We have a chain of rehab clinics that wants a complete left above-knee artificial leg, from the socket round the stump down to the shoe. They lend the legs out, keep them on their own books and repair them in their own workshops, so worn pieces must come out with hand tools. Think 1,500 a year at 3,000 dollars each to build. We're a machining and moulding shop and can't lay up carbon fibre.

Wearers weigh up to 150 kg. The knee sees about 75 N m in walking and 150 N m on stairs, and should last 2 million walking steps. It must not buckle when they step on it: at its lightest setting the resistance has to come on before 40 kg rests on the leg, and the fitter must be able to set it without taking the leg apart. It should bend 135 degrees for kneeling, stay bent in a chair, and lock straight by hand. Seated wearers also need to swing the shin aside to get into a car or tie a shoe. In normal use that movement stays shut against 30 N m of twist. Some wearers go a week without mains power.

I want 3.6 kg with the shoe on, and a knee no more than 70 mm wide so trousers fit over it. It gets rained on and showered in, at -10 to 60 °C. The clinics stock parts for 34 mm tube, M36 x 1.5 socket threads and the usual four-screw pyramids (25 mm dome radius, faces at 14 degrees, M8 screws), so stay with those. Knee centres run from 480 to 580 mm above the floor. The first wearer is at 550 with an EU 42 shoe. It will go through the ISO 10328 strength test before anyone walks on it.

# The design

**Loads**

A 150 kg wearer puts 1,500 N on the leg. With 150 N m at the knee, that force passes 150 / 1,500 = 0.1 m behind the knee axis. At the end of the forefoot spring, 156 mm ahead of the ankle, it bends the shin by 1,500 x 0.156 = 234 N m. At the heel spring's end the figure is 1,500 x 0.068 = 102 N m.

**Design decisions**

1. **Brake the knee with oil and no electronics.** A week without mains rules out a controlled valve that needs charging. A dry friction brake at 24 mm radius, with a wet coefficient of 0.1, would need 150 / (0.024 x 0.1) = 62 kN of clamping. Throttled oil is sealed from the rain and needs no supply, so the leg has no cables or hoses.

2. **Use a rotary vane in place of a cylinder.** A cylinder on a 25 mm crank centred on a 150° range has only cos 75° = 0.26 of its lever left at each end. There it would have to carry 23 kN. A vane keeps its lever throughout. Two vanes would halve the pressure, but two 34° vanes and two walls as thick leave 180 - 34 - 34 = 112°, short of 135°. One vane gives 150°.

3. **Accept 330 bar to keep the knee narrow.** The chamber has a 24 mm radius, a 13 mm hub radius and a width of 22.4 mm. That gives (24² - 13²) / 2 x 22.4 = 4,560 mm³, or 4.56 N m per MPa, so 150 N m needs 33 MPa. Halving this by doubling the width would take the knee from 60 to 83 mm. The drum is titanium grade 5, since in aluminium 7075-T6 its cover groove would soon crack on stairs. That adds 65 cm³ x (4.43 - 2.81) = 105 g. Its wall is 6 mm thick at the rib grooves, where hoop stress is 33 x 24 / 6 = 132 MPa. The chamber's corners see more, so the one at the loaded end has a 7 mm radius.

4. **Carry the torque through a hexagon.** The knee top is a fork whose cheeks straddle the drum. A stepped hexagon axle, 14.2, 14.5 and 14.8 mm across flats, is pressed into both cheeks and the rotor. Each step is tight only in its own seat, so it can be pressed out again. With 75 N m to each side, torsion is about 160 MPa in hardened stainless 420. The rotor turns in bought composite bushes, which suit the cost and the 20 mm journals.

5. **Let body weight switch the brake.** The drum rocks on an 8 mm pin, 28 mm ahead of and 33 mm below the knee axis. Its foot stands on a polyurethane bumper 25 mm behind the pin. Weight squeezes the bumper, and a needle enters an oil port after 0.7 mm. The needle never shuts the port, so a loaded knee sinks slowly and cannot jam. With the load through the knee's dome, 16 mm behind the pin, the lightest threshold is (0.5 + 0.7) x 135 N/mm x 25 / 16 = 253 N, or 26 kg. With the resistance set lowest it is about 34 kg. One ring sets the threshold and another the resistance, both on the same post.

6. **Stop the rocking on metal.** On stairs the drum presses on the post with 1,500 x (100 + 28) / 25 = 7.7 kN, far beyond what the bumper can carry. After 4° a sloping pad lands flat on the post's head. A stiff buffer softens the last part. The pin's two bushes then see (7.7 - 1.5) kN / (2 x 8 x 9.5 mm²) = 41 MPa.

7. **Give the oil room to swell.** The 17 ml of silicone oil changes by about 17 x 0.00095 x 70 = 1.1 ml between -10 and 60 °C. A sprung piston in the drum sweeps 1.4 ml.

8. **Straighten, sit and lock.** Two links press a yoke onto a coil spring, which brings the shin forward. They pass centre at 77°, and beyond that the spring keeps the knee bent. For standing work, a hook drops over a tooth on the drum, about 35 mm from the axis, and holds 150 / 0.035 = 4.3 kN. A lever on each side works it.

9. **Turn the leg above the knee.** A turntable between knee and socket lets everything below swing aside. A sprung catch locks it in one place. Its button must go below the rim of its bezel before the catch lets go, so a knock doesn't free it. At 30 N m the catch carries 30 / 0.0148 = 2.0 kN.

10. **Spend titanium where the shin bends.** A separate 34 mm tube is cut to the wearer, 215 mm long here, where a one-piece shin would need a size for each height. At its bored foot the wall is 1.28 mm and the section modulus 1,035 mm³, so 234 N m gives 226 MPa, plus 11 from weight. Aluminium 6061, yielding near 275, would have almost nothing left. Titanium grade 5 yields near 830. The tube's bored seat runs out in a taper to avoid a notch. The pyramids are titanium too: hardened 420 costs less and resists the screw points better, but would add 0.2 kg. At the ankle 234 N m puts 234 / 0.0307 = 7.6 kN on the set screws. This acts 8.7 mm from the root of the 11 mm neck, whose section modulus is 222 mm³, and bends it to about 300 MPa. Whatever turns on titanium outside the oil is greased, as it seizes when it rubs dry.

11. **Make the socket without laminating.** The outer socket is sintered in PA12 from a scan of the wearer, with a 3.2 mm wall and no mould. The silicone inner socket is cured on the wearer's cast. An aluminium umbrella in its end has a stud that is nutted under a metal plate in the socket's floor, so the leg hangs on that and not on the valve. The carbon foot springs are bought.

**Making 1,500 a year**

- Shin frame: forged 6061-T6 with 3.5° draft, hollowed from behind with corners of 8.2 mm radius.
- Drum: milled titanium grade 5.
- Knee top: milled 7075-T6, hard anodised.
- Pins, valves, post, rings, pyramids and receivers: turned, then milled where they have flats or pockets.
- Rear cover, side caps and bezel: moulded ASA with draft.
- Rotor, lock hook and socket anchor: investment-cast stainless 420, then machined.
- Trim: cut from 0.8 and 1.5 mm aluminium sheet; the two bows are also pressed to the frame's curve.
- Bought: foot springs, shoe, sock, composite bushes, O-rings, balls, standard pins and screws.

**Assembly**

1. Plug the drum's drillings. Fit piston, valves, rotor, check balls and covers, then fill with oil under vacuum.
2. Fit the pyramid and lock to the knee top, lower it over the drum and press in the axle.
3. Stand the spring, yoke and adjusting post in the frame. Pin the drum in place and screw the links to the fork.
4. Bolt up the foot, pull on shell, sock and shoe. Bond the tube onto its adapter, clamp that to the foot, and clamp the knee onto the tube.
5. Stack the adapters, add the socket, align and tighten.

**Service**

One clamp screw and four set screws free the knee. The rear cover snaps off for the spring and rings, and the throttles are reached from the sides. Changing the bumper means pressing out the pivot pin and unscrewing the two pins that hold the links to the fork.

**Check against the brief**

- 150 kg, 150 N m and ISO 10328: not shown, and the ankle bolts fall short; to be tested. The sums above take body weight once, at rest, so the standard's forces and 3 million cycles must first be worked through the tube, pyramid necks, shin frame and socket. The bolted joint between the foot springs and the ankle is estimated to stay shut to about 300 N m of forefoot load. It lies 17 mm behind the ankle, so it sees 1,500 x 0.173 = 260 N m, but a push-off at 1.2 times body weight brings 1.2 x 260 = 312 N m and can open it. Stronger bolts must clamp it harder, with their preload worked out from the ISO 10328 forces and the carbon under them checked against crushing.
- 2 million walking steps: to be tested. In aluminium 7075-T6 the drum would last an estimated 3 million steps or more at 75 N m, but only 50,000 to 110,000 at 150 N m, where its cover groove sets the limit. A drum that cracks on the stairs lets the knee fold, and the knee top turns only 1.5 mm outside it, which leaves no room for a much thicker wall. So it is titanium grade 5, which yields near 830 MPa where 7075 yields near 500. This drum must still be shown to outlast the leg at 150 N m, to wear well under the vane, and to hold its sealing plugs, whose serrations bite less into titanium than into aluminium.
- Resistance before 40 kg: 26 to 34 kg by calculation with the load through the knee's dome, but later when it passes further forward. At the lowest resistance 40 kg is reached 34 x 16 / 40 = 13.6 mm behind the pin, only 2.4 mm ahead of the dome, and the bumper stiffens in the cold. It needs a softer bumper, worked out for -10 °C; to be tested.
- Setting without dismantling the leg: met, with the rear cover snapped off.
- Worn pieces out with hand tools: missed for the brake and the bumper. Axle, bushes and pivot pin need a press. Refilling the oil needs a vacuum pump, so the clinics get spare brakes ready filled. They must also get a hand-turned screw tool that presses axle and pivot pin out and back in; its force has to be worked out.
- Bend 135°: met, 150°. Staying bent and locking straight: met.
- Swinging aside: met. 30 N m of twist: to be tested.
- No mains for a week: met.
- 3.6 kg: missed. The estimate is about 4.2 kg, still to be weighed; the nylon socket is much of the reason. Titanium takes 43% off the 0.45 kg that steel pyramids would weigh, about 0.2 kg, but the titanium drum adds 0.11 kg. The 0.6 kg too much must come off the socket, shin frame, drum covers and shoe; whether they can spare it has to be worked out.
- 70 mm width: met, 60.4 mm over the lever knobs.
- -10 to 60 °C: met for oil volume at rest. At 20 °C the piston has 0.86 ml left, room up to 20 + 0.86 / (17 x 0.00095) = 73 °C. How far braking heats the oil, and how fast a loaded knee then sinks, has to be worked out. Rain and shower: to be tested. Hardened 420 will rust in salt water, so the exposed anchor, lock and pivot pin need a coating or a steel such as 17-4PH before release.
- Stocked connections (34 mm, M36 x 1.5, 25 mm domes, 14° faces, M8) and 480 to 580 mm knee height: met, with tubes of 145 to 245 mm. The first wearer's 550 mm and EU 42 shoe are as drawn.
- 3,000 dollars at 1,500 a year: not costed; machine hours, castings and bought parts must be added up first. Plain bushes and the mould-free socket serve it; the titanium pyramids and drum cost more than steel and aluminium ones would.

The model that follows doesn't have the stronger ankle bolts, the softer bumper, the rust protection, the screw tool or the last 0.6 kg of savings yet. We can't release the leg until the ankle bolts are stronger, the resistance comes on before 40 kg in the cold too, the exposed 420 is protected from rust, the titanium drum is shown to last, the clinics can change brake and bumper by hand, and the weight is down to 3.6 kg.

design.py (build123d, millimetres) builds the pieces and their assembly, and ends with product, the parts list, where each made piece names the folder of its shop programs. Its other words: bodies: what moves as one, the first standing still; joins: how the copies of a body hold; joints: a tree, each at 0 in the pose drawn; stops: copies that meet at the end of a range; loops: pins that close a linkage; followers: pushed along until they touch; springs: their two ends; order: each copy with the way it comes from, and how far; show: about six seconds of the product at work; stands: false if it is held, hung or bolted down; tube: a soft hose that may be pinched shut; bends: pressed aside as the other moves; in_place: wound, tied or threaded where it sits; carries: the load of its use; yearly: how many are made in a year; spec: the ratings, loads, sizes and flows of such a product; turn: leaves its place by turning; drives: what moves each axis. Part 1 of 4:

FILE: design.py
"""Left above-knee prosthesis: suction socket, modular adapters, load-activated rotary hydraulic knee, tube and spring foot.

X points to the toes and Y along the knee axis. The knee's sizes count from its axis, with the leg straight;
those of the adapters and the socket count from the centre of a dome, those of the foot from the floor.
"""
import functools
import math
from bisect import bisect
from itertools import accumulate

from build123d import *


SIDES = (-1, 1)  # inner (medial) and outer side
KNURL = 0.04  # a knurled land stands so far over its hole

# ---- Pose
KNEE_HEIGHT = 550
ANKLE_HEIGHT = 160  # centre of the foot's dome
FLEXION, FULL_FLEXION = 27, 150
SOCKET_FLEXION = 5
TOE_OUT = 5
GIVE = 4  # elastic stance flexion
ALIGNMENT = 7  # tilt of each pyramid joint

# ---- Modular four-screw pyramid connector
DOME_R, DOME_BASE_R = 25, 18.5
PYRAMID_D, PYRAMID_NECK, PYRAMID_TOP, PYRAMID_SLOPE, PYRAMID_ROOT = 21, 11, 35, 14, 2
PYRAMID_FOOT = math.sqrt(DOME_R**2 - (PYRAMID_D / 2) ** 2)
DOME_BASE = math.sqrt(DOME_R**2 - DOME_BASE_R**2)
RIM = 19  # a receiver's end face
RIM_R = math.sqrt(DOME_R**2 - RIM**2)
RECEIVER_R, RECEIVER_BORE = 20.5, 25
SEAT_END = math.sqrt(DOME_R**2 - (RECEIVER_BORE / 2) ** 2)
POCKET, POCKET_CORNER, POCKET_TOP = 26, 6.5, 36.3
SET_SCREW_D, SET_SCREW_PITCH, SET_SCREW_L, SET_SCREW_AT = 8, 1.25, 14, 29.8
SET_SCREW_BACK = 4.3  # frees the pyramid for its whole tilt

# ---- Knee top
DOME_X, DOME_Z = 12, 28  # 28 of the system height lies above the axis
CHEEK_R, CHEEK_IN, CHEEK_OUT, BRIDGE_HALF = 31, 20, 27, 25
CHEEK_EDGE, CHEEK_FRONT, FRONT_EDGE, CHEEK_BLEND = 1.5, 35, 3, 8.2
BRIDGE_REAR, BRIDGE_ROOF, ROOF_CORNER, ROOF_ROOT = -5.5, 32.5, 8.2, 4  # its rear edge is the flexion stop
LOW_ROOF = 29.3  # from the lock shaft forward, so that its bore is whole where the hook pulls
SCALLOP_D, SCALLOP_Z, SCALLOP_PITCH, SCALLOP_END = 8, 29.5, 15.9, -4  # the rear edge arches over the drum's three ribs
NOSE_REAR, NOSE_FRONT, NOSE_Z = 28.5, 41, 27
NOTCH_AT, NOTCH_ANGLE, NOTCH_R = 28.5, -33, 6.5
CAP_R, CAP_FLOOR, CAP_EDGE, CAP_CROWN = 24.7, 25.8, 1.4, 3.2
INSERT_D, INSERT_PRESS, INSERT_END, INSERT_SEAT = 21.2, 0.04, 12.4, 14.8  # the pyramid is pressed in from below, up to its flange
INSERT_FLANGE, INSERT_CORNER, INSERT_ROOT, INSERT_PLAY = (23.4, 24.4), 8.2, 1, 0.05  # the flange keys it against turning
AXLE_STEPS, AXLE_BORE, AXLE_BOSS_R = (14.2, 14.5, 14.8), 8, 12  # across flats in the outer cheek, the rotor and the inner cheek
CHEEK_PRESS, ROTOR_PRESS = 0.04, 0.02  # the flats of axle and rotor are both ground after hardening, each to 0.005 either way
AXLE_CORNERS = 16.2  # turned off, clear of what the wheel leaves in the rotor's corners
CAP_GROOVE_D, CAP_GROOVE, CAP_BARB, CAP_FINGER_W = 9, (17, 19.6), 0.35, 4  # the side caps snap into the axle
CHEEK_POCKETS, CHEEK_POCKET_W, CHEEK_WEB = [(0, 153), (217, 294)], 10, 3

# ---- Drum and rotor
DRUM_R, DRUM_HALF = 31, 18.5
RIB_GROOVE, RIB_DEPTH, RIB_ARC, RIB_RUN_OUT = (2, 11.5), 1, (88, 222), 10
DRUM_FRONT, NOSE_HEEL, DRUM_CORNER = 35.5, 8, 2.1
PIVOT, PIVOT_D, PIVOT_SEAT, LUG_R = (28, -33), 8, 25.3, 7.5
PIVOT_HEAD_D, PIVOT_HEAD_T, PIVOT_SPOT = 10, 1.5, 10.5  # the pin's head and its screw lie on spot faces
PIVOT_PRESS, PIVOT_SCREW, PIVOT_CORE, PIVOT_TAPPED, PIVOT_DRILLED = 0.03, 5, 4.2, 7.5, 9
BUSH_D, BUSH_L, BUSH_FLANGE, BUSH_T, BUSH_BOSS_D, BUSH_BOSS_Y = 10, 9.5, 15, 1, 13, 19
STACK_X, FOOT_R, FOOT_Z, FOOT_ROOT = 3, 14.5, -38, -33
LANDING_R, LANDING_H = 8, 0.7  # a sloping pad that lands flat on the post at the end of the give
CHAMBER_R, HUB_R, WEB_HALF = 24, 13, 11.2  # 4.56 N m for each MPa
CHAMBER_ARC, HUB_ARC, CHAMBER_CORNER = (7, 213), (-5, 222), 4.2  # its ends at the wall and at the hub
REAR_CORNER, SHOE_CORNER = 7, 4  # the wall's root at the end that holds the stance pressure; the shoe clears it in kneeling
VANE_ANGLE, VANE_T, VANE_ROOT, SHOE_BACK = 35, 14, 2.1, 3
VANE_GLAND, VANE_GROOVE_W, VANE_SEAL_W, VANE_SEAL_T, VANE_CAP_T = 3, 3, 2.3, 2, 1.1
VANE_PIN, VANE_PIN_L = (17.5, -4.2), 20
OIL_GAP, VANE_GAP, END_PLAY = 0.05, 0.08, 0.01  # at the covers' bosses, round the sealed vane, and at each hub ring
JOURNAL_D, JOURNAL_END, JOURNAL_LEAD, HUB_HALF = 20, 19.95, 1, 4
BEARING_D, BEARING_L, BEARING_PRESS = 23, 10, 0.05  # wrapped bush ISO 3547, 20 x 23 x 10, in an H7 seat
HUB_RING_D, HUB_RING_T = 24.4, 1.5
GLAND_D, GLAND_Y, GLAND_W, GLIDE_D = 24.6, 15.8, 2.2, 22  # the journal's seal, a PTFE ring under an O-ring, lies behind the bush
COVER_PILOT, COVER_THREAD, COVER_GROOVE, COVER_BOSS_R = 50, 52, 52.2, 13.7  # M52 x 1
COVER_GLAND, COVER_CORD, BACKUP_T, COVER_LAND = (11.5, 14.1), 1.5, 0.7, 14.55  # an O-ring, a back-up ring behind it, and the end of their land
COVER_ROOT = 1  # their groove runs round into the cover's seat, at the root of the threaded rim
SCARF_ANGLE, SCARF_GAP = 30, 0.3  # the back-up ring is cut through, to wind into its groove
COVER_LEAD, COVER_LEAD_ANGLE, COVER_CORE, COVER_THREAD_END = 1, 20, 50.92, 15.55
COVER_KEY_R, COVER_KEY_D, COVER_KEY_DEPTH, COVER_KEYS = 21.5, 5, 4, 6  # pin spanner holes

# ---- Oil passages. The stance pressure runs in drillings; the grooves in the fixed sector's faces lead to and from the check balls
THROTTLE = (28, -18)
VALVE_BORE, VALVE_LEAD = 5.2, 0.6  # a 60 degree cone leads each seal into its reamed bore
PORT_D, PORT_END, DRILLING_D = 3, 1.7, 3.1
THROTTLE_SEAT, THROTTLE_THREAD, THROTTLE_PITCH, THROTTLE_TAPPED, THROTTLE_CORED = 5.2, 7, 0.5, 13.55, 12.8
THROTTLE_SHUT, THROTTLE_OPEN = 0.75, 0.375  # from its setting to its seat, and to its retainer
SEAT_DRILLING_Y, ROOM_DRILLING_Y = 2.8, 8.2
SEAT_PORT, ROOM_PORT, FEED_PORT = (7, THROTTLE[1]), (16.8, -10.7), (16.5, -15)
PLUG_BOSS_R, PLUG_BOSS_HALF = 11, 13.5  # the drillings fan out through a boss round the throttles, which keeps their plugs 0.6 d apart
STANCE_SEAT, STANCE_OUT = -19.7, -21.4  # the high pressure meets only the needle's tip
STANCE_FREE, STANCE_TRAVEL = 0.7, 2.3  # the needle reaches its port and runs on into it, so no setting can jam it
NEEDLE_TAPER, NEEDLE_GAPS = 1.5, (0.08, 0.025)  # it never shuts: the knee yields through the gap round it
STANCE_PORT_D, SPRING_ROOM_D, SPRING_ROOM_TOP = 2.5, 9, -29.3
RETAINER_D, RETAINER_BORE, RETAINER_T = 11, 5, 1.5
CHECK_R, CHECK_BORE, CHECK_DEPTH, CHECK_BALL, CHECK_LIFT = 18.8, 6.5, 15.7, 5, 1.5
CHECK_ANGLE = {-1: -25, 1: 240}  # flexion ball on the inner side, extension ball on the outer
BALL_RISE = math.sqrt(CHECK_BALL**2 - PORT_D**2) / 2
GROOVE_W, GROOVE_DEPTH = 3.2, 5.2
RESERVOIR, RESERVOIR_BORE, RESERVOIR_DEPTH = (15.2, -30), 11, 35
RESERVOIR_PLUG_D, RESERVOIR_PLUG_T, BREATHER_D, BREATHER_T = 12, 3, 3, 2
PISTON_L, PISTON_SKIRT, PISTON_CROWN, PISTON_BORE, PISTON_ROOT, PISTON_GLAND = 17, 6, 1.5, 7, 8.6, (1.5, 2)
PISTON_OUT = 9  # from its plug, at 20 C
FEED_D, FEED_Y = 2, 5  # joins the reservoir to the low-pressure side, beyond the piston's skirt
FILL_BALL, FILL_SCREW, FILL_CORE, FILL_SEAT, FILL_TAPPED = 4, 5, 4.2, -16, -18  # the filler closes the rear drilling
PLUG_SEAT, PLUG_D, PLUG_L = 4, 4.02, 4  # a plug, as expanded, stands on the step of its seat

# ---- Stance stack: the upper ring preloads the bumper, the lower one lifts the plunger toward the stance valve
BUMPER_D, BUMPER_BORE, BUMPER_SEAT, BUMPER_PRELOAD = 26, 17.5, -50, 0.5  # 70 Shore A, 135 N/mm: 25 kg on the leg bring the needle to its port
BUFFER_D, BUFFER_BORE, BUFFER_Z = 10, 6.5, (-45.1, -39.1)  # 64 Shore D, 1500 N/mm: it cushions the last third of the give
SLIP_D, SLIP_BORE, SLIP_T = 30, 17, 0.5  # a PTFE washer lets the ring turn under the bumper
POST_THREAD, POST_PITCH, POST_D, POST_HOLE, POST_TAPPED, POST_DRILLED = 16, 0.75, 14, 6.4, 11, 38  # M16 x 0.75 above, an M6 screw from below
POST_TOP = FOOT_Z - LANDING_H - (PIVOT[0] - STACK_X) * math.sin(math.radians(GIVE))
POST_COLLAR, POST_COLLAR_D, FRICTION_Z = (-72, -65), 18, -68
POST_SLOT_W, POST_SLOT_L, POST_BORE_END = 3.5, 4.3, -65.5
THRESHOLD_D, THRESHOLD_Z, THRESHOLD_TURNS = 34, (-56.5, -41.6), 2.5
STANCE_RING_D, STANCE_RING_Z = 28, (-70, -60.5)
RING_KEY_D, RING_KEY_END, RING_KEYS = 4, 10.5, 6  # holes for the adjusting pin, and the radius at which they end
PLUNGER_D, PLUNGER_Z, PLUNGER_NOSE = 5, (-63.5, -40), 3.2
CROSS_PIN_D, CROSS_PIN_L = 3, 24
CROSS_PIN_Z = STANCE_RING_Z[1] + CROSS_PIN_D / 2

# ---- Extension assist
CRANK_R, CRANK_ANGLE, LINK_PIN_D, LINK_PIN_L = 18, 185, 4, 7
CRANK_THREAD, CRANK_PITCH, CRANK_HEAD, CRANK_SEAT = 5, 0.5, 7, 24.2
LINK_L, LINK_W, LINK_BOW, LINK_T, LINK_EYE, LINK_HOLE = 73.5, 5.5, 8, 1.2, 8, 5.5
LINK_BUSH_BORE, LINK_BUSH_L, LINK_BUSH_PRESS = 4.15, 1.3, 0.08  # an acetal bush in each eye runs dry; the press closes its bore by as much
LINK_Y = (DRUM_HALF + CHEEK_IN) / 2
GUIDE_X, GUIDE_D, GUIDE_L, GUIDE_PILOT = -13, 6, 53, 4
GUIDE_HOLE_D, GUIDE_HOLE_Z = 2, 50  # a wire through it holds the yoke down while the links are pinned
YOKE_W, YOKE_H, YOKE_SLEEVE_D, YOKE_SLEEVE_L = 13, 8, 12.4, 10
SPRING_D, SPRING_WIRE, SPRING_SEAT_T = 17, 2, 1.2
YOKE_SEAT, YOKE_SEAT_D = -0.5, 19  # the spring's seat is sunk into the yoke

# ---- Manual lock
LOCK, LOCK_D, LOCK_FLAT, LOCK_SWING = (15, 34.5), 8, 3, 22
HOOK_ANGLE, HOOK_HALF, HOOK_HUB, HOOK_REACH, HOOK_NOSE, HOOK_TAIL = -44, 9, 5.5, 12.4, -1.8, 8.7  # as locked
HOOK_SHANK, HOOK_NOSE_T, HOOK_THROAT, TOOTH_TOP, TOOTH_L = (1.3, 7.5), 4.4, 1.2, 0.8, 3  # 4.3 kN at 150 N m
HOOK_POCKET_X, HOOK_ROOF = (3, 35.5), 39
HOOK_POCKET_CORNER, HOOK_PLAY, HOOK_PIN_L = 4.2, 0.5, 10
DETENT_ANGLE, DETENT_Y, DETENT_NOSE, DETENT_L = 167, 7, 8.8, 12
DETENT_SEAT, DETENT_R, DETENT_CREST = 9.3, 1.3, 13.5  # the crest lies further from locked than the drum's tooth lifts the hook
LEVER_TIP, LEVER_T, LEVER_Y, LEVER_END, KNOB_D = (-20, 2.5), 2, 25.2, 2.8, 2.5

# ---- Shin frame. Rows: z, rear, front, inner and outer side, fullness behind and in front
FRAME_ROWS = [(-178, -30, 22, -22, 22, 3.2, 2.1), (-165, -32, 24, -23, 23, 3.4, 2.1), (-150, -32, 28, -24.5, 24.5, 3.8, 2.3),
              (-138, -32, 32, -25, 25, 3.8, 2.5), (-122, -27, 37, -25.5, 25.5, 4, 2.8), (-96, -27, 43, -25.5, 25.5, 4.5, 3.2),
              (-64, -27, 47, -26, 26, 4.5, 3.5), (-34, -27, 49, -26.5, 26.5, 4.5, 3.5), (-6, -27, 49, -26.5, 26.5, 4.5, 3.5),
              (11, -27, 46, -26, 26, 4.5, 3.5), (30, -27, 39, -25, 25, 4.5, 3.5)]
FORGE_DRAFT, FRAME_BLEND = 3.5, 2.5
FRAME_TOP, FRAME_END, FRAME_FLOOR, FRAME_REAR = 24, -172, -128, -15
TUBE_D, TUBE_STOP = 34, -135  # modular 34 mm tube clamp; 135 of the system height lies below the axis
FRAME_IN, CHEEK_RELIEF = 20.1, 19.3
CHEEK_ROOM, CHEEK_ROOM_R = (-1.1, -1), 33.3
FORK_LEAD, FORK_LEAD_ARC = 0.8, (-115, -30)  # a chamfer inside each wall leads the pivot bushes in
FRAME_CORNER = 8.2
# Pockets from behind: floor, half width, bottom, top. The drum rests against the first floor
FRAME_POCKETS = [(DRUM_R, FRAME_IN, -80, 45), (38, FRAME_IN, -50, -2), (21, FRAME_IN, FRAME_FLOOR, -60), (29, FRAME_IN, -108, -60), (26, 18, FRAME_FLOOR + 1, -80),
                 (30, 16, -124, -80), (34, 14, -116, -60), (36, 18, -92, -22), (38, 12, -104, -70), (40, 12, -91, -40), (40, 14, -68, -3), (42, 14, -68, -23)]
CLAMP_X, CLAMP_Z, CLAMP_SEAT, CLAMP_SLIT = -23, -162, 8, 2.5
CLAMP_SLOT_Z, CLAMP_SLOT_W, CLAMP_SLOT_END, CLAMP_RELIEF = -152, 2, -2, 4
PAD_X, PAD_W, PAD_L, PAD_DEPTH = 35.3, 5, 28, 4  # the extension stop's seat
BADGE_D, BADGE_T = 18, 1.5
FRONT_BADGE, REAR_BADGE = (46.4, -3), (-25.9, -90)  # floor and height
COVER_WALL, COVER_TOP, COVER_SLOPE = 2.4, -60, 51  # its top slopes clear of the rotation adapter in kneeling
COVER_TILT = 6  # its lower edge is relieved, so that it tips out
COVER_PEGS, PEG_D, PEG_L, SHORT_PEG_L = [(22.4, -68), (20.6, -124.5)], 2.5, 3, 1.5
CLIP, CLIP_W, CLIP_T, CLIP_BARB = (-5.5, -104), 8, 1.5, 0.5  # the rear cover's snap arms
CLIP_GROOVE_W, CLIP_GROOVE_DEPTH, CLIP_GROOVE_R = 3, 0.8, 10
RIM_HALF, RIM_REACH, RIM_W, RIM_JOG = 21.5, 16, 2, 1
TAB_AT, TAB_L, TAB_W, TAB_CORNER = 8, 10, 14, 3
TRIM_T, GLUE = 0.8, 0.05
BOW_OUTSIDE = [(44, 4), (44, -28), (42, -60), (37, -87), (28, -104), (12, -113), (-13, -121)]
BOW_INSIDE = [(-9, -112), (10, -105), (22, -96), (30, -83), (35, -59), (38, -28), (38, 1)]
PLATE_TOP, PLATE_BOTTOM, PLATE_W, PLATE_GAP = (0, -44), (11, -106), 16, 1.5
BOW_ARM, ARM_W, BOW_EYE = [(6, -48), PIVOT, (33.5, -26.5), (35.5, -20), (39.5, -10)], 2.6, 10.8

# ---- Rotation adapter
ROTATOR_R, ROTATOR_TOP, ROTATOR_RISE = 24.5, 48.7, 33
TABLE_R, FLANGE_R, FLANGE_Z, TABLE_ROOF = 17, 19.3, (40.4, 42.8), 48
RING_THREAD, RING_PITCH, RING_SEAT = 42, 1, 42.82  # the ring is tightened onto a shoulder, and leaves the flange 0.02
RING_KEY_R, RING_SCREW, RING_SCREW_Z = 18.8, 3, 46.2  # pin spanner holes, and a set screw that locks the ring
SLIDE_W, SLIDE_FLOOR, SLIDE_T, SLIDE_END, SLIDE_TRAVEL, SLIDE_PLAY = 8, 37.2, 3.1, 15.5, 3, 0.08
CHANNEL_END, CHANNEL_CORNER = 18.8, 1.5
CATCH_R, CATCH_W, CATCH_TOP, CATCH_END, CATCH_CORNER = (13.5, 16), 6, 43.4, 9.5, 0.8
SPRING_SLOT, SPRING_SLOT_END = 3.2, 1.8
BUTTON_W, BUTTON_H, BUTTON_L, BUTTON_Z, BUTTON_WELL = 14, 5.6, 3.4, 38.8, 22.4
PUSH_PIN_D, PUSH_PIN_L, PUSH_PIN_FOOT = 2, 16, 11.8
BEZEL_W, BEZEL_FACE = 2.8, 27.3  # the button frees the catch only below the bezel's face

# ---- Double adapter, anchor and socket
DOUBLE_L, DOUBLE_WAIST = 36, 17.8
UPPER_DOME = ROTATOR_RISE + DOUBLE_L + 2 * RIM
ANCHOR_THREAD, ANCHOR_PITCH = 36, 1.5  # modular threaded connector M36 x 1.5
ANCHOR_R, ANCHOR_Z = 21.5, (91, 101)  # the pinch band
BAND_SLOT, BAND_SLOT_END, BAND_ROOM, ANCHOR_THREAD_END = 1, -8, 0.5, 106  # a saw cut frees the band from the closed ring above it
DECK_Z, DECK_BORE = (108.5, 112), 16
ANCHOR_PLATE_D, ANCHOR_PLATE_Z = 66, (118, 123)
RESIN_KEY_R, RESIN_KEY_D, RESIN_KEYS = 25, 6, 8  # holes in the plate that the epoxy fills
PILLAR_D, PILLAR_ROOT, BEDDING = 11, 0.5, 0.15  # the plate is bolted hard onto the deck's pillars, and both are bedded in the socket's floor with epoxy
ANCHOR_BOLT_R, ANCHOR_BOLTS, ANCHOR_BOLT_HOLE, ANCHOR_BOLT_HEAD = 14.5, 4, 6.6, 13.44  # ISO 10642 M6
UMBRELLA_D, UMBRELLA_Z, UMBRELLA_HUB, STUD_D, STUD_L, STUD_HOLE = 48, (1.5, 3), 14, 6, 14, 6.6  # cured into the inner socket's end, as in a locking liner
UMBRELLA_HOLE_R, UMBRELLA_HOLE_D, UMBRELLA_HOLES, END_PAD_D, END_PAD_T = 17, 8, 8, 54, 5
EAR_X, EAR_END, EAR_HALF, EAR_SLIT, EAR_ROOT, EAR_SEAT = 25, 29.5, 7, 1.5, 2.1, 9
SOCKET_ROWS = [(94, -24, 24, -24, 24), (106, -32, 31, -31, 31), (117, -40, 44, -41, 42), (128, -47, 59, -50, 53), (144, -55, 74, -59, 65),
               (165, -63, 82, -66, 73), (191, -72, 85, -72, 77), (224, -82, 85, -78, 77), (268, -96, 83, -86, 75), (316, -114, 81, -96, 71),
               (358, -133, 80, -105, 67), (392, -142, 80, -110, 65), (430, -149, 79, -115, 63), (490, -159, 76, -122, 58)]
SOCKET_WALL, INNER_WALL, NEST_GAP = 3.2, 1.6, 0.15
CUP_ROWS = [(ANCHOR_PLATE_Z[1], -34, 42, -38, 36), (126, -39, 49, -44, 42), (133, -45, 59, -50, 52)]  # the limb's end
BRIM_CENTRE = (-30, -22)
BRIM = [394, 414, 441, 465, 464, 424, 398, 392, 368, 355, 360, 379]  # height every 30 degrees, from the front toward the outer side
INNER_BRIM, BRIM_LIP, BRIM_ROUND = 8, 1.5, 2.5  # the inner socket's cushion stands above the outer one, and covers its edge
VALVE_AT, VALVE_BEARING, VALVE_DIP = (57, -32, 138), -36, 30
VALVE_D, VALVE_NUT_T, VALVE_THREAD, PLUG_THREAD, VALVE_PITCH = 37, 4.5, 24, 16, 1
VALVE_PADS, VALVE_SEAL_T = (-8, -10.5), 1  # inner faces of the outer and the inner socket
VENT_R, VENT_D, VENTS = 3.4, 1.5, 4

# ---- Tube and foot
TUBE_BORE, TUBE_FOOT, SPIGOT_D, SPIGOT_L, TUBE_PLAY, TUBE_LEAD = 31, 40, 31.4, 22, 0.04, 0.6
TUBE_L = KNEE_HEIGHT + TUBE_STOP - ANKLE_HEIGHT - TUBE_FOOT
TUBE_SEAT_L, TUBE_RUN_OUT = SPIGOT_L + 1, 4  # the spigot's bored seat runs out in a taper, and leaves no notch in the wall
ADAPTER_R, ADAPTER_END, ADAPTER_NECK, ADAPTER_W = 19.5, -35, 14, 18
ADAPTER_SLOPE = [(-9.5, ADAPTER_END), (ADAPTER_R + 1, 14)]
BLADE_X, BLADE_TOP, BLADE_W, BLADE_CORNER = -17, 175, 44, 15
BLADE_BOLTS, BOLT_HOLE, BLADE_TAPPED = (4, -16), 8.5, 13  # from the dome's centre; with 12 kN in each, the face stays shut to 300 N m
TOE_T, TOE_BEND, TOE_SLOPE, TOE_Z, TOE_END, TOE_SLIT, TOE_SLIT_L = 10, 70, 18, 20, 156, 6, 26
TOE_UPRIGHT = 51.5
HEEL_T, HEEL_BEND, HEEL_Z, HEEL_END, HEEL_LAP, HEEL_START, HEEL_SLOPE = 8, 35, 32, -68, 40, 55.5, 8
HEEL_BOLT_AT, HEEL_BOLT_Y, HEEL_BOLT_HOLE, WASHER_T = 16, 12, 6.6, 1.6
CLAMP_PLATE = (40, 22, 4)
# Rows along the foot: x, sole, top, inner and outer side, fullness below and above
SHELL_ROWS = [(-81, 40, 60, -8, 8, 2.5, 2.5), (-77, 30, 84, -19, 19, 3, 3), (-66, 27, 112, -28, 28, 4, 4), (-45, 26, 118, -31, 31, 4.5, 4.5),
              (-5, 25, 116, -31, 31, 4.5, 4.5), (30, 21, 101, -33, 34, 4.5, 3.6), (62, 16, 81, -38, 38, 4.5, 3), (92, 14, 64, -43, 41, 4.5, 2.8),
              (126, 14, 50, -44, 40, 4.5, 2.8), (156, 15, 40, -38, 31, 4, 2.8), (172, 17, 34, -27, 15, 3, 2.5), (178, 21, 29, -15, 1, 2.5, 2.5)]
SHELL_TOP, SHELL_MOUTH = 92, 22
SOLE_LINE = [(TOE_END + 5, TOE_Z), (95, TOE_Z), (60, TOE_Z + 1), (0, HEEL_Z), (HEEL_END - 5, HEEL_Z)]
SHELL_VAULT = [(TOE_END - 4, TOE_Z + TOE_T), (SHELL_MOUTH, SHELL_TOP - 5)]
LAST_DRAW, LAST_SPLIT, HEEL_DIP_CORNER = 23, (-4, HEEL_Z), 8  # the last is drawn back and up along the vault, through a dip in the collar
FOAM_DENSITY = 0.45  # g/cm3 of the shell and the heel wedge: integral-skin polyurethane, as in shoe soles
SOCK_ROWS = [(80, -79, 40, -33, 33, 3, 3), (93, -76, 38, -32, 32, 3, 3), (104, -63, 24, -30, 30, 2.6, 2.4), (118, -46, 7, -27, 27, 2.4, 2.2),
             (132, -46, 10, -28, 28, 2.4, 2.2), (146, -44, 14, -27, 27, 2.4, 2.2), (162, -44, 20, -28, 28, 2.4, 2.3), (176, -41, 28, -29, 29, 2.4, 1.9),
             (187, -32, 30, -30, 30, 1.8, 1.7), (197, -34, 30, -29, 29, 1.8, 1.7), (207, -28, 32, -26, 26, 2, 2), (216, -25, 40, -26, 26, 2, 2), (236, -26, 42, -27, 27, 2, 2)]
SOCK_T, CUFF_Z, CUFF_SLOPE, CUFF_HEM = 1.2, 224, 17, 12
SHOE_ROWS = [(0, -86, 182, -46, 44, 2.8, 2.6, 0.2), (8, -93, 194, -49, 47, 2.9, 2.7, 0.2), (20, -96, 199, -50, 48, 3, 2.8, 0.2), (32, -94, 191, -48, 46, 3.2, 2.8, 0.2),
             (44, -90, 170, -45, 44, 3.2, 2.6, 0.18), (60, -87, 126, -42, 42, 3.2, 2.5, 0.12), (76, -84, 91, -40, 40, 3.2, 2.5, 0.06),
             (94, -80, 61, -37, 37, 3.1, 2.4, 0), (108, -74, 43, -34, 34, 2.8, 2.4, 0), (124, -65, 27, -30, 30, 2.5, 2.4, 0)]
TREAD_LINE = [(-110, 16), (-55, 3), (0, 3), (35, 5), (75, 4), (115, 8), (145, 12), (165, 30), (175, 60)]
WELT_LINE = [(-110, 36), (-50, 39), (-15, 33), (28, 33), (70, 24), (108, 21), (150, 23), (210, 24)]
COLLAR_LINE = [(-100, 110), (-70, 108), (-50, 95), (-28, 84), (-8, 88), (6, 103), (22, 117), (50, 121)]
THROAT_ROWS = [(79, -79, 40, -33, 33, 3, 3), (93, -76, 38, -32, 32, 3, 3), (108, -68, 31, -29, 29, 2.7, 2.5), (126, -58, 19, -25, 25, 2.5, 2.4)]
TONGUE_ROWS = [(106, 35, 44, -12, 12), (117, 29, 41, -19, 19), (124, 29, 40, -17, 17), (129, 32, 37, -8, 8)]
SEAMS = [[(52, 22), (60, 40), (85, 52), (128, 66)], [(-36, 32), (-52, 66), (-84, 92)], [(2, 92), (14, 82), (50, 72), (86, 57)]]  # of the vamp, the heel counter and the eyestays
SEAM_W, SEAM_DEPTH = 1.6, 0.7
EYELETS, EYELET_Y, LACE_W, LACE_T = range(40, 121, 16), 17, 6, 2.5


# ---- Shared shapes
def polar(r, angle, centre=(0, 0)):
    return (centre[0] + r * math.cos(math.radians(angle)), centre[1] + r * math.sin(math.radians(angle)))


def side(y):
    """The side view's plane at y; its normal points to -Y."""
    return Plane.XZ.offset(-y)


def at_side(point, y):
    return (point[0], y, point[1])


def facing(at, way):
    """A place whose Z points that way."""
    return Plane(at, z_dir=way).location


def outline(points, plane=Plane.XZ):
    """A closed face. A third number is the radius of the arc that leads to its point, positive if it runs anticlockwise."""
    with BuildSketch(plane) as sketch:
        with BuildLine():
            for a, b in zip(points, points[1:] + points[:1]):
                if len(b) == 3:
                    RadiusArc(a[:2], b[:2], -b[2])
                else:
                    Line(a[:2], b)
        make_face()
    face = sketch.sketch.face()
    return face if face.normal_at().dot(plane.z_dir) > 0 else -face


def drilling(at, way, d, depth):
    return Solid.make_cylinder(d / 2, depth, Plane(at, z_dir=way))


def groove(r, root, start, width):
    """The four corners of a groove in a turned outline that runs upward."""
    return [(r, start), (root, start), (root, start + width), (r, start + width)]


def knurled_pin(d, length, land):
    """The turned outline of a pin that is knurled at its upper end."""
    r, lead = d / 2, 0.08 * d
    return [(0, 0), (r - lead, 0), (r, lead), (r, length - land - lead), (r + KNURL, length - land), (r + KNURL, length), (0, length)]


def section(z, x0, x1, y0, y1, rear, front, flare, draft):
    """A full oval at z. A fullness of 2 is an ellipse and 6 nearly square; flare widens the front; both ends lean from the middle line by draft."""
    half, edges = (x1 - x0) / 2, []
    for wide in ((y1 - y0) / 2, (y0 - y1) / 2):
        lean, fine = math.tan(math.radians(draft)) * abs(wide), []
        for k in range(401):
            c, s = math.cos(k * math.pi / 400), math.sin(k * math.pi / 400) * (k < 400)
            power = 2 / (front if c > 0 else rear)
            along, across = math.copysign(abs(c) ** power, c), s**power
            fine.append(Vector((x0 + x1) / 2 + (half - lean * across) * along, (y0 + y1) / 2 + wide * across * (1 + flare * along), z))
        run = [0, *accumulate((b - a).length for a, b in zip(fine, fine[1:]))]
        spots = [(bisect(run, s := run[-1] * k / 16) - 1, s) for k in range(1, 16)]
        points = [fine[0], *(fine[i] + (fine[i + 1] - fine[i]) * ((s - run[i]) / (run[i + 1] - run[i])) for i, s in spots), fine[-1]]
        ways = [Vector(-lean, way * wide).normalized() * (run[-1] / 16) for way in (1, -1)]
        edges.append(Edge.make_spline(points, ways, parameters=list(range(17)), scale=False))
    return Wire(edges)


def grown(rows, by):
    """The rows of a surface that lies so far outside."""
    out = []
    for k, row in enumerate(rows):
        a, b = rows[max(k - 1, 0)], rows[min(k + 1, len(rows) - 1)]
        out.append((row[0], *(row[i] + by * (-1) ** i * math.hypot(1, (b[i] - a[i]) / (b[0] - a[0])) for i in range(1, 5)), *row[5:]))
    return out


def even(rows, count=28):
    """Rows at even steps, on curves that pass through the given ones without overshooting."""
    rows = [(*row, *(2, 2, 0)[len(row) - 5:]) for row in rows]
    steps = [math.hypot(b[0] - a[0], max(abs(v - u) for u, v in zip(a[1:5], b[1:5]))) for a, b in zip(rows, rows[1:])]
    rates = [[(v - u) / h for u, v in zip(a, b)] for a, b, h in zip(rows, rows[1:], steps)]
    slopes = [rates[0], *([2 * p * q / (p + q) if p * q > 0 else 0 for p, q in zip(a, b)] for a, b in zip(rates, rates[1:])), rates[-1]]
    out = []
    for i in range(count):
        s, k = i * sum(steps) / (count - 1), 0
        while k < len(steps) - 1 and s > steps[k]:
            s, k = s - steps[k], k + 1
        t, h = s / steps[k], steps[k]
        out.append([(1 + 2 * t) * (1 - t) ** 2 * a + t * (1 - t) ** 2 * h * p + t * t * (3 - 2 * t) * b + t * t * (t - 1) * h * q
                    for a, b, p, q in zip(rows[k], rows[k + 1], slopes[k], slopes[k + 1])])
    return out


def skin(rows, grow=0, draft=0, at=Plane.XY):
    """A smooth solid through the rows."""
    return Solid.make_loft([at * section(*row, draft) for row in grown(even(rows), grow)])


# ---- Pyramids and receivers
PYRAMID = [(0, PYRAMID_TOP), (PYRAMID_D / 2 - 1.5, PYRAMID_TOP), (PYRAMID_D / 2, PYRAMID_TOP - 1.5), (PYRAMID_D / 2, PYRAMID_FOOT)]
ROOT_START, ROOT_END = [polar(PYRAMID_ROOT / math.tan(math.radians(45 - PYRAMID_SLOPE / 2)), angle, (PYRAMID_NECK / 2, PYRAMID_FOOT)) for angle in (0, 90 - PYRAMID_SLOPE)]
SEAT = [(RECEIVER_BORE / 2, SEAT_END), (RIM_R, RIM, -DOME_R)]
COLLAR = [(RECEIVER_R - 2.5, RIM), (RECEIVER_R, RIM + 2.5), (RECEIVER_R, RIM + 12.5)]
SCREW_TIP_R = PYRAMID_NECK / 2 + (SET_SCREW_AT - PYRAMID_FOOT) * math.tan(math.radians(PYRAMID_SLOPE))
# Where each set screw meets its face of an upright pyramid; Z points out along the screw
SCREW_AXES = [Plane(Rot(0, 0, 90 * k) * Pos(SCREW_TIP_R, 0, SET_SCREW_AT) * Rot(0, 90 + PYRAMID_SLOPE, 0)) for k in range(4)]
FAR_END = Pos(0, 0, DOUBLE_L + 2 * RIM) * Rot(180, 0, 0)  # the double adapter's upper receiver


def domed(r):
    """The turned outline of a pyramid and its dome, down to that radius."""
    return PYRAMID + [(r, math.sqrt(DOME_R**2 - r**2), -DOME_R)]


def pyramid_flanks():
    """What is cut from a turned neck to leave the four undercut faces and their round roots."""
    high = PYRAMID_TOP + 1
    reach = PYRAMID_NECK / 2 + (high - PYRAMID_FOOT) * math.tan(math.radians(PYRAMID_SLOPE))
    flank = outline([(*ROOT_START, PYRAMID_ROOT), (PYRAMID_D, PYRAMID_FOOT), (PYRAMID_D, high), (reach, high), ROOT_END])
    with BuildPart() as flanks:
        for k in range(4):
            extrude(Rot(0, 0, 90 * k) * flank, PYRAMID_D, both=True)
    return flanks.part


def receiver_room(top):
    """The square pocket and the four tapped holes of a receiver."""
    with BuildPart() as room:
        with BuildSketch(Plane.XY.offset(RIM)):
            RectangleRounded(POCKET, POCKET, POCKET_CORNER)
        extrude(amount=top - RIM)
        add([drilling(axis.origin, axis.z_dir, SET_SCREW_D, ROTATOR_R) for axis in SCREW_AXES])
    return room.part


# ---- Socket
VALVE = Pos(VALVE_AT) * Rot(0, 0, VALVE_BEARING) * Rot(0, 90 + VALVE_DIP, 0)
ROOM_ROWS = CUP_ROWS + grown(SOCKET_ROWS, -SOCKET_WALL)[4:]
ANCHOR_HOLES = [polar(ANCHOR_BOLT_R, (k + 0.5) * 360 / ANCHOR_BOLTS) for k in range(ANCHOR_BOLTS)]
RESIN_HOLES = [polar(RESIN_KEY_R, (k + 0.5) * 360 / RESIN_KEYS) for k in range(RESIN_KEYS)]
ANCHOR_INSIDE = [(ANCHOR_THREAD / 2, ANCHOR_Z[0]), (ANCHOR_THREAD / 2, ANCHOR_THREAD_END), (ANCHOR_THREAD / 2 + 0.2, ANCHOR_THREAD_END), (ANCHOR_THREAD / 2 + 0.2, DECK_Z[0]),
                 (DECK_BORE / 2, DECK_Z[0]), (DECK_BORE / 2, DECK_Z[1])]
EAR_Z = sum(ANCHOR_Z) / 2
SOCKET_FLOOR = Pos(0, 0, ANCHOR_PLATE_Z[1])
UMBRELLA = [(STUD_D / 2 - 0.6, -STUD_L), (STUD_D / 2, 0.6 - STUD_L), (STUD_D / 2, 0), (UMBRELLA_HUB / 2, 0), (UMBRELLA_HUB / 2, UMBRELLA_Z[0]), *[(UMBRELLA_D / 2, z) for z in UMBRELLA_Z]]
STUD_THREAD_END = -2.5


def above_brim(rise):
    """All that lies above the trim line, which rises toward the outer side."""
    rims = [Edge.make_spline([Vector(*polar(r, 30 * k, BRIM_CENTRE), z + rise) for k, z in enumerate(BRIM)], periodic=True, parameters=list(range(len(BRIM) + 1)))
            for r in (50, 160)]
    return Solid.extrude(Face.make_surface_from_curves(*rims), (0, 0, 200))


def brim_edges(socket):
    return max(socket.faces(), key=lambda face: min(v.Z for v in face.vertices())).edges()


def valve_disc(d, low, high):
    return VALVE * Solid.make_cylinder(d / 2, high - low, Plane.XY.offset(low))


def make_outer_socket():
    with BuildPart() as socket:
        add(skin(SOCKET_ROWS))
        add(above_brim(0), mode=Mode.SUBTRACT)
        add(skin(ROOM_ROWS), mode=Mode.SUBTRACT)
        add(valve_disc(VALVE_D + 2, VALVE_PADS[0], 0))
        add([valve_disc(VALVE_D + 4, 0, 8), valve_disc(VALVE_THREAD + 0.4, VALVE_PADS[1], 2)], mode=Mode.SUBTRACT)
        for r, top in ((ANCHOR_R + BAND_ROOM, ANCHOR_Z[1] + BAND_SLOT), (ANCHOR_R + BEDDING, DECK_Z[1]), (ANCHOR_BOLT_R - 2, ANCHOR_PLATE_Z[0])):
            add(drilling((0, 0, top), (0, 0, -1), 2 * r, 30), mode=Mode.SUBTRACT)
        add([drilling((0, 0, ANCHOR_PLATE_Z[0]), (0, 0, 1), ANCHOR_PLATE_D + 2 * BEDDING, 10), drilling((EAR_X, 0, EAR_Z), (0, 1, 0), 9.5, 30)], mode=Mode.SUBTRACT)
        add([drilling((*at, DECK_Z[0]), (0, 0, 1), PILLAR_D + 2 * PILLAR_ROOT, 20) for at in ANCHOR_HOLES], mode=Mode.SUBTRACT)
        with Locations((EAR_X, 0, EAR_Z)):  # room for the anchor's ears
            Box(16, 2 * (EAR_HALF + EAR_ROOT), ANCHOR_Z[1] - ANCHOR_Z[0] + 1, mode=Mode.SUBTRACT)
        fillet(brim_edges(socket), 0.4 * SOCKET_WALL)
    return socket.part


def wearers_cast():
    """The form of the inner socket's hollow, with a dummy for the valve."""
    with BuildPart() as cast:
        add(skin(ROOM_ROWS, -NEST_GAP - INNER_WALL))
        split(bisect_by=Plane.XY.offset(CUP_ROWS[0][0] + INNER_WALL))
        split(bisect_by=Plane(VALVE).offset(VALVE_PADS[1]), keep=Keep.BOTTOM)
        add(valve_disc(VALVE_THREAD + 0.4, *VALVE_PADS[::-1]))
        with Locations(SOCKET_FLOOR):
            Cone(ANCHOR_PLATE_D / 2, END_PAD_D / 2, END_PAD_T, align=(Align.CENTER, Align.CENTER, Align.MIN), mode=Mode.SUBTRACT)
    return cast.part


def make_umbrella():
    """The leg hangs on its stud in swing; the silicone keys through its holes"""
    with BuildPart() as umbrella:
        revolve(outline([(0, -STUD_L), *UMBRELLA, (0, UMBRELLA_Z[1])]))
        with PolarLocations(UMBRELLA_HOLE_R, UMBRELLA_HOLES):
            Hole(UMBRELLA_HOLE_D / 2)
    return umbrella.part


def make_inner_socket():
    with BuildPart() as socket:
        add(skin(SOCKET_ROWS, BRIM_LIP))
        add(above_brim(NEST_GAP), mode=Mode.INTERSECT)
        add(skin(ROOM_ROWS, -NEST_GAP))
        split(bisect_by=Plane(VALVE).offset(VALVE_PADS[0]), keep=Keep.BOTTOM)
        add(above_brim(INNER_BRIM), mode=Mode.SUBTRACT)
        add([wearers_cast(), SOCKET_FLOOR * make_umbrella()], mode=Mode.SUBTRACT)
        fillet(brim_edges(socket), BRIM_ROUND)
    return socket.part


SEAT_FLANGE = VALVE_PADS[1] - 0.8 * VALVE_SEAL_T  # the seal is squeezed by a fifth
PLUG_SEAL, DISC_SEAT, PLUG_TOP = VALVE_NUT_T - 2, VALVE_NUT_T + 4.5, VALVE_NUT_T + 6.5
VALVE_SEAT = [(15, SEAT_FLANGE - 2), (16, SEAT_FLANGE - 1), (16, SEAT_FLANGE), (VALVE_THREAD / 2, SEAT_FLANGE), (VALVE_THREAD / 2, VALVE_NUT_T - 0.7), (VALVE_THREAD / 2 - 0.7, VALVE_NUT_T)]
VALVE_SEAT_BORE = [(9.6, VALVE_NUT_T), (9.3, VALVE_NUT_T - 0.4), (9.3, PLUG_SEAL), (PLUG_THREAD / 2, PLUG_SEAL), (PLUG_THREAD / 2, SEAT_FLANGE - 2)]
VALVE_NUT = [(VALVE_D / 2, 0), (VALVE_D / 2, VALVE_NUT_T - 3), (VALVE_D / 2 - 3, VALVE_NUT_T, 3)]
VALVE_PLUG = [(PLUG_THREAD / 2 - 0.7, -6), (PLUG_THREAD / 2, -5.3), (PLUG_THREAD / 2, VALVE_NUT_T), (11, VALVE_NUT_T), (11, PLUG_TOP - 1), (10, PLUG_TOP)]
DISC_WELL, DISC_HOLE, DISC_WEB, PLUG_BORE = 12, 2.5, 2.5, 10
NUT_KEY_R, NUT_KEY_D, NUT_KEY_DEPTH = 14.5, 2, 2
FLUTE_R, FLUTE_D, FLUTES = 12.6, 6, 8  # finger grips round the plug


def make_valve_seat():
    with BuildPart() as seat:
        revolve(outline(VALVE_SEAT + VALVE_SEAT_BORE))
    return seat.part


def make_valve_seal():
    with BuildPart() as seal:
        with BuildSketch():
            Circle(16)
            Circle(VALVE_THREAD / 2, mode=Mode.SUBTRACT)
        extrude(amount=VALVE_SEAL_T)
    return seal.part


def make_valve_nut():
    with BuildPart() as nut:
        revolve(outline(VALVE_NUT + [(VALVE_THREAD / 2, VALVE_NUT_T), (VALVE_THREAD / 2, 0)]))
        with Locations((0, 0, VALVE_NUT_T)), PolarLocations(NUT_KEY_R, 2):  # for a pin spanner
            Hole(NUT_KEY_D / 2, NUT_KEY_DEPTH)
    return nut.part


def make_valve_plug():
    with BuildPart() as plug:
        end, web = VALVE_PLUG[0][1], DISC_SEAT - DISC_WEB
        revolve(outline(VALVE_PLUG + [(DISC_WELL / 2, PLUG_TOP), (DISC_WELL / 2, DISC_SEAT), (DISC_HOLE / 2, DISC_SEAT), (DISC_HOLE / 2, web), (PLUG_BORE / 2, web), (PLUG_BORE / 2, end)]))
        with PolarLocations(VENT_R, VENTS):
            Hole(VENT_D / 2)
        with PolarLocations(FLUTE_R, FLUTES):
            Hole(FLUTE_D / 2)
    return plug.part


def make_valve_disc():
    """An umbrella that lifts off the vents as air is pushed out. Its stem is stretched by 0.1, so that its rim presses."""
    with BuildPart() as disc:
        revolve(outline([(0, -4.5), (0.8, -4.5), (1.5, -2.9), (1.5, 0.1 - DISC_WEB), (1.2, 0.1 - DISC_WEB), (1.2, 0), (5.2, 0), (5.2, 0.7), (2, 1.8), (0, 1.8)]))
    return disc.part


def anchor_body(stock=0):
    with BuildPart() as body:
        with BuildSketch(Plane.XY.offset(ANCHOR_Z[0])) as ears:
            Circle(ANCHOR_R)
            with Locations((EAR_END / 2, 0)):
                RectangleRounded(EAR_END, 2 * EAR_HALF, 1.5)
            fillet([v for v in ears.vertices() if 0 < v.X < ANCHOR_R], EAR_ROOT)
        extrude(amount=ANCHOR_Z[1] - ANCHOR_Z[0])
        add(drilling((0, 0, ANCHOR_Z[1]), (0, 0, 1), 2 * ANCHOR_R, DECK_Z[1] - ANCHOR_Z[1]))
        add([drilling((*at, DECK_Z[1]), (0, 0, 1), PILLAR_D, ANCHOR_PLATE_Z[0] + stock - DECK_Z[1]) for at in ANCHOR_HOLES])
        fillet(body.edges().filter_by_position(Axis.Z, DECK_Z[1] - 0.1, DECK_Z[1] + 0.1).group_by(SortBy.RADIUS)[0], PILLAR_ROOT)
    return body.part


def make_anchor():
    """A ring and a pinch band on the socket pyramid's thread."""
    with BuildPart() as anchor:
        add(anchor_body())
        revolve(outline([(0, ANCHOR_Z[0]), *ANCHOR_INSIDE, (0, DECK_Z[1])]), mode=Mode.SUBTRACT)
        add([drilling((*at, DECK_Z[0]), (0, 0, 1), 6, 20) for at in ANCHOR_HOLES], mode=Mode.SUBTRACT)
        add([drilling((EAR_X, 0, EAR_Z), (0, 1, 0), 5.5, 20), drilling((EAR_X, 0, EAR_Z), (0, -1, 0), 5, 20), drilling((EAR_X, EAR_HALF, EAR_Z), (0, 1, 0), EAR_SEAT, 20)], mode=Mode.SUBTRACT)
        with Locations((BAND_SLOT_END, 0, ANCHOR_Z[1])):
            Box(2 * EAR_END, EAR_SLIT, 30, align=(Align.MIN, Align.CENTER, Align.MAX), mode=Mode.SUBTRACT)
            Box(2 * EAR_END, 2 * EAR_END, BAND_SLOT, align=(Align.MIN, Align.CENTER, Align.MIN), mode=Mode.SUBTRACT)
    return anchor.part

def make_anchor_plate():
    with BuildPart() as plate:
        with BuildSketch(Plane.XY.offset(ANCHOR_PLATE_Z[0])):
            Circle(ANCHOR_PLATE_D / 2)
            Circle(STUD_HOLE / 2, mode=Mode.SUBTRACT)
            with Locations(RESIN_HOLES):
                Circle(RESIN_KEY_D / 2, mode=Mode.SUBTRACT)
        extrude(amount=ANCHOR_PLATE_Z[1] - ANCHOR_PLATE_Z[0])
        with Locations([(*at, ANCHOR_PLATE_Z[1]) for at in ANCHOR_HOLES]):
            CounterSinkHole(ANCHOR_BOLT_HOLE / 2, ANCHOR_BOLT_HEAD / 2, counter_sink_angle=90)
    return plate.part


# ---- Adapters
THREAD_END, PYRAMID_FLOOR = UPPER_DOME - ANCHOR_THREAD_END, UPPER_DOME - ANCHOR_Z[0]
SOCKET_PYRAMID = domed(ANCHOR_THREAD / 2) + [(ANCHOR_THREAD / 2, THREAD_END + 1), (ANCHOR_THREAD / 2 - 1, THREAD_END), (15, THREAD_END), (15, PYRAMID_FLOOR - 2),
                                             (13, PYRAMID_FLOOR, 2), (0, PYRAMID_FLOOR)]
DOUBLE_MIDDLE = RIM + DOUBLE_L / 2
DOUBLE_HALF = COLLAR + [(DOUBLE_WAIST, DOUBLE_MIDDLE - 1.5)]
ROTATOR_OUTSIDE = [(ROTATOR_R - 1, RIM), (ROTATOR_R, RIM + 1), (ROTATOR_R, ROTATOR_TOP - 0.5), (ROTATOR_R - 0.5, ROTATOR_TOP)]
ROTATOR_INSIDE = [(RING_THREAD / 2, ROTATOR_TOP), *groove(RING_THREAD / 2, RING_THREAD / 2 + 0.1, RING_SEAT, 1.5 * RING_PITCH)[:0:-1], (FLANGE_R, RING_SEAT), (FLANGE_R, FLANGE_Z[0])]
TURNTABLE = domed(TABLE_R) + [(r, z - ROTATOR_RISE) for r, z in [(TABLE_R, FLANGE_Z[1] + 0.3), (TABLE_R + 0.3, FLANGE_Z[1]), (FLANGE_R - 0.03, FLANGE_Z[1]), (FLANGE_R - 0.03, FLANGE_Z[0] + 0.3),
                                                                 (FLANGE_R - 0.33, FLANGE_Z[0]), (CATCH_R[0], FLANGE_Z[0]), (CATCH_R[0], TABLE_ROOF), (0, TABLE_ROOF)]]
ROTATOR_RING = [(TABLE_R + 0.1, RING_SEAT + 0.3), (TABLE_R + 0.4, RING_SEAT), (RING_THREAD / 2 - 0.6, RING_SEAT), (RING_THREAD / 2, RING_SEAT + 0.6), (RING_THREAD / 2, ROTATOR_TOP),
                (TABLE_R + 0.1, ROTATOR_TOP)]
TUBE_RECEIVER = COLLAR + [(TUBE_D / 2 + 0.5, TUBE_FOOT - 1), (TUBE_D / 2 + 0.5, TUBE_FOOT), (SPIGOT_D / 2 + 0.035, TUBE_FOOT),
                          (SPIGOT_D / 2 + 0.035, TUBE_FOOT + SPIGOT_L - 1.5), (SPIGOT_D / 2 - 0.5, TUBE_FOOT + SPIGOT_L)]
SPIGOT_INSIDE = [(SPIGOT_D / 2 - 1.2, TUBE_FOOT + SPIGOT_L), (POCKET / 2 + 0.5, TUBE_FOOT + 2), (RECEIVER_BORE / 2, TUBE_FOOT - 2)]
BUTTON_PLANE = Plane((0, 0, BUTTON_Z), x_dir=(1, 0, 0), z_dir=(0, -1, 0))
BUTTON_BACK = BUTTON_WELL + SLIDE_TRAVEL


def make_socket_pyramid():
    with BuildPart() as pyramid:
        revolve(outline(SOCKET_PYRAMID))
        add(pyramid_flanks(), mode=Mode.SUBTRACT)
    return pyramid.part


def make_double_adapter():
    with BuildPart() as adapter:
        revolve(outline(SEAT + DOUBLE_HALF + [(DOUBLE_WAIST, DOUBLE_MIDDLE), (RECEIVER_BORE / 2, DOUBLE_MIDDLE)]))
        add(receiver_room(DOUBLE_MIDDLE), mode=Mode.SUBTRACT)
        mirror(about=Plane.XY.offset(DOUBLE_MIDDLE))
    return adapter.part


def slide_channel():
    with BuildSketch(Plane.XY.offset(SLIDE_FLOOR)) as channel:
        RectangleRounded(SLIDE_W, 2 * CHANNEL_END, CHANNEL_CORNER)
    return channel.sketch


def button_outline(grow, at):
    with BuildSketch(BUTTON_PLANE.offset(at)) as oval:
        SlotOverall(BUTTON_W + 2 * grow, BUTTON_H + 2 * grow)
    return oval.sketch


def make_rotator_housing():
    with BuildPart() as housing:
        revolve(outline(SEAT + ROTATOR_OUTSIDE + ROTATOR_INSIDE + [(0, FLANGE_Z[0]), (0, SEAT_END)]))
        add(receiver_room(POCKET_TOP), mode=Mode.SUBTRACT)
        extrude(slide_channel(), FLANGE_Z[0] - SLIDE_FLOOR, mode=Mode.SUBTRACT)
        extrude(button_outline(0.2, BUTTON_WELL), 5, mode=Mode.SUBTRACT)
        add(drilling(BUTTON_PLANE.origin, BUTTON_PLANE.z_dir, PUSH_PIN_D + 0.3, ROTATOR_R), mode=Mode.SUBTRACT)
        add(drilling((0, 0, RING_SCREW_Z), (0, 1, 0), RING_SCREW, ROTATOR_R + 1), mode=Mode.SUBTRACT)
    return housing.part


def catch_notch():
    with BuildSketch(Plane.XY.offset(FLANGE_Z[0] - ROTATOR_RISE)) as notch, Locations((0, 4 - CATCH_R[1])):
        RectangleRounded(CATCH_W, 8, CATCH_CORNER)
    return notch.sketch


def make_turntable():
    with BuildPart() as table:
        revolve(outline(TURNTABLE))
        add(pyramid_flanks(), mode=Mode.SUBTRACT)
        extrude(catch_notch(), CATCH_TOP + 0.3 - FLANGE_Z[0], mode=Mode.SUBTRACT)
    return table.part


def make_rotator_ring():
    with BuildPart() as ring:
        revolve(outline(ROTATOR_RING))
        with Locations((0, 0, ROTATOR_TOP)), PolarLocations(RING_KEY_R, 4, start_angle=45):
            Hole(NUT_KEY_D / 2, NUT_KEY_DEPTH)
    return ring.part


def spring_slot():
    """Its cross cut leaves the spring a flat seat."""
    with BuildSketch(Plane.XY.offset(SLIDE_FLOOR)) as slot, Locations((0, SPRING_SLOT_END + 1.1)):
        Rectangle(SPRING_SLOT, SLIDE_END, align=(Align.CENTER, Align.MIN))
        SlotCenterToCenter(SPRING_SLOT - 0.4, 2.2)
    return slot.sketch


def make_rotator_slide():
    """It runs between the channel's floor and the flange. Its catch stands in the turntable's notch until the button pushes it into the round recess"""
    with BuildPart() as slide:
        for width, end, corner, top in ((SLIDE_W, SLIDE_END, CHANNEL_CORNER, SLIDE_FLOOR + SLIDE_T), (CATCH_W, CATCH_END, CATCH_CORNER, CATCH_TOP)):
            with BuildSketch(Plane.XY.offset(SLIDE_FLOOR)), Locations((0, (end - CATCH_R[1]) / 2)):
                RectangleRounded(width - SLIDE_PLAY, end + CATCH_R[1], corner)
            extrude(amount=top - SLIDE_FLOOR)
        extrude(spring_slot(), SPRING_SLOT, mode=Mode.SUBTRACT)
        add(drilling((0, -PUSH_PIN_FOOT, BUTTON_Z), (0, -1, 0), PUSH_PIN_D, PUSH_PIN_L), mode=Mode.SUBTRACT)
    return slide.part


def make_rotator_button():
    with BuildPart() as button:
        extrude(button_outline(0, BUTTON_BACK), BUTTON_L, taper=1.5)
        fillet(button.faces().sort_by(Axis.Y)[0].edges(), 0.8)
        add(drilling((0, -PUSH_PIN_FOOT, BUTTON_Z), (0, -1, 0), PUSH_PIN_D - 0.06, PUSH_PIN_L), mode=Mode.SUBTRACT)
    return button.part


def make_button_bezel():
    with BuildPart() as bezel:
        extrude(button_outline(BEZEL_W, BUTTON_WELL), BEZEL_FACE - BUTTON_WELL, taper=3)
        fillet(bezel.faces().sort_by(Axis.Y)[0].edges(), 0.8)
        extrude(button_outline(0.4, BEZEL_FACE), BEZEL_FACE - BUTTON_WELL, dir=(0, 1, 0), taper=1.5, mode=Mode.SUBTRACT)
        Cylinder(ROTATOR_R + 0.03, 4 * ROTATOR_TOP, mode=Mode.SUBTRACT)
    return bezel.part


# ---- Knee top
CROWN = [(PYRAMID_D / 2, PYRAMID_FOOT), (DOME_BASE_R, DOME_BASE, -DOME_R), (27, 13.5), (35, 4, -14)]
CROWN_PLANE = Plane((DOME_X, 0, DOME_Z), x_dir=(1, 0, 0), z_dir=(0, -1, 0))
KNEE_PYRAMID = domed((INSERT_D + INSERT_PRESS) / 2) + [((INSERT_D + INSERT_PRESS) / 2, INSERT_SEAT), (0, INSERT_SEAT)]
ROOFS = [(NOSE_REAR, LOW_ROOF, INSERT_ROOT), (LOCK[0], BRIDGE_ROOF, ROOF_ROOT)]  # front, height, radius at the cheeks
BLEND_ANGLE = math.degrees(math.acos((BRIDGE_REAR - CHEEK_BLEND) / (CHEEK_R + CHEEK_BLEND)))  # where each cheek's rim sweeps up into the bridge
BLEND_TOP = polar(CHEEK_R + CHEEK_BLEND, BLEND_ANGLE)[1]
CRANK = polar(CRANK_R, CRANK_ANGLE)
DETENT_WAY = at_side(polar(1, DETENT_ANGLE), 0)


def notch(grow=0):
    """The gap in each cheek through which a throttle is reached."""
    with BuildSketch() as gap, Locations(polar(NOTCH_AT + 10, NOTCH_ANGLE)):
        SlotCenterToCenter(20, 2 * (NOTCH_R + grow), rotation=NOTCH_ANGLE)
    return gap.sketch


def cap_outline(play):
    with BuildSketch() as cap:
        with Locations(Rot(0, 0, NOTCH_ANGLE)):
            Circle(CAP_R + play)
        add(notch(2 - play), mode=Mode.SUBTRACT)
        fillet(cap.vertices().sort_by_distance(polar(CAP_R, NOTCH_ANGLE))[:2], 2 + play)
    return cap.sketch


def cap_seat():
    with BuildSketch() as seat:
        add(cap_outline(0.15))
        Circle(AXLE_BOSS_R, mode=Mode.SUBTRACT)
    return seat.sketch


def cheek_pockets():
    with BuildSketch() as pockets:
        for start, end in CHEEK_POCKETS:
            SlotArc(Edge.make_circle(AXLE_BOSS_R + 0.5 + CHEEK_POCKET_W / 2, start_angle=start, end_angle=end), CHEEK_POCKET_W)
    return pockets.sketch


def hook_pocket():
    rear, front = HOOK_POCKET_X
    with BuildSketch() as pocket, Locations(((rear + front) / 2, 0)):
        RectangleRounded(front - rear, 2 * HOOK_HALF + 0.8, HOOK_POCKET_CORNER)
    return pocket.sketch


def insert_flange(play):
    with BuildSketch() as flange:
        RectangleRounded(*(size + 2 * play for size in INSERT_FLANGE), INSERT_CORNER + play)
    return flange.sketch


def bridge_outline(high):
    return outline([(BRIDGE_REAR, 0), polar(CHEEK_FRONT, NOTCH_ANGLE), (CHEEK_FRONT, 0, CHEEK_FRONT), (CHEEK_FRONT, NOSE_Z), (NOSE_FRONT + 1, NOSE_Z), (NOSE_FRONT + 1, high), (BRIDGE_REAR, high),
                    (BRIDGE_REAR, BLEND_TOP), (*polar(CHEEK_R, BLEND_ANGLE), -CHEEK_BLEND)])
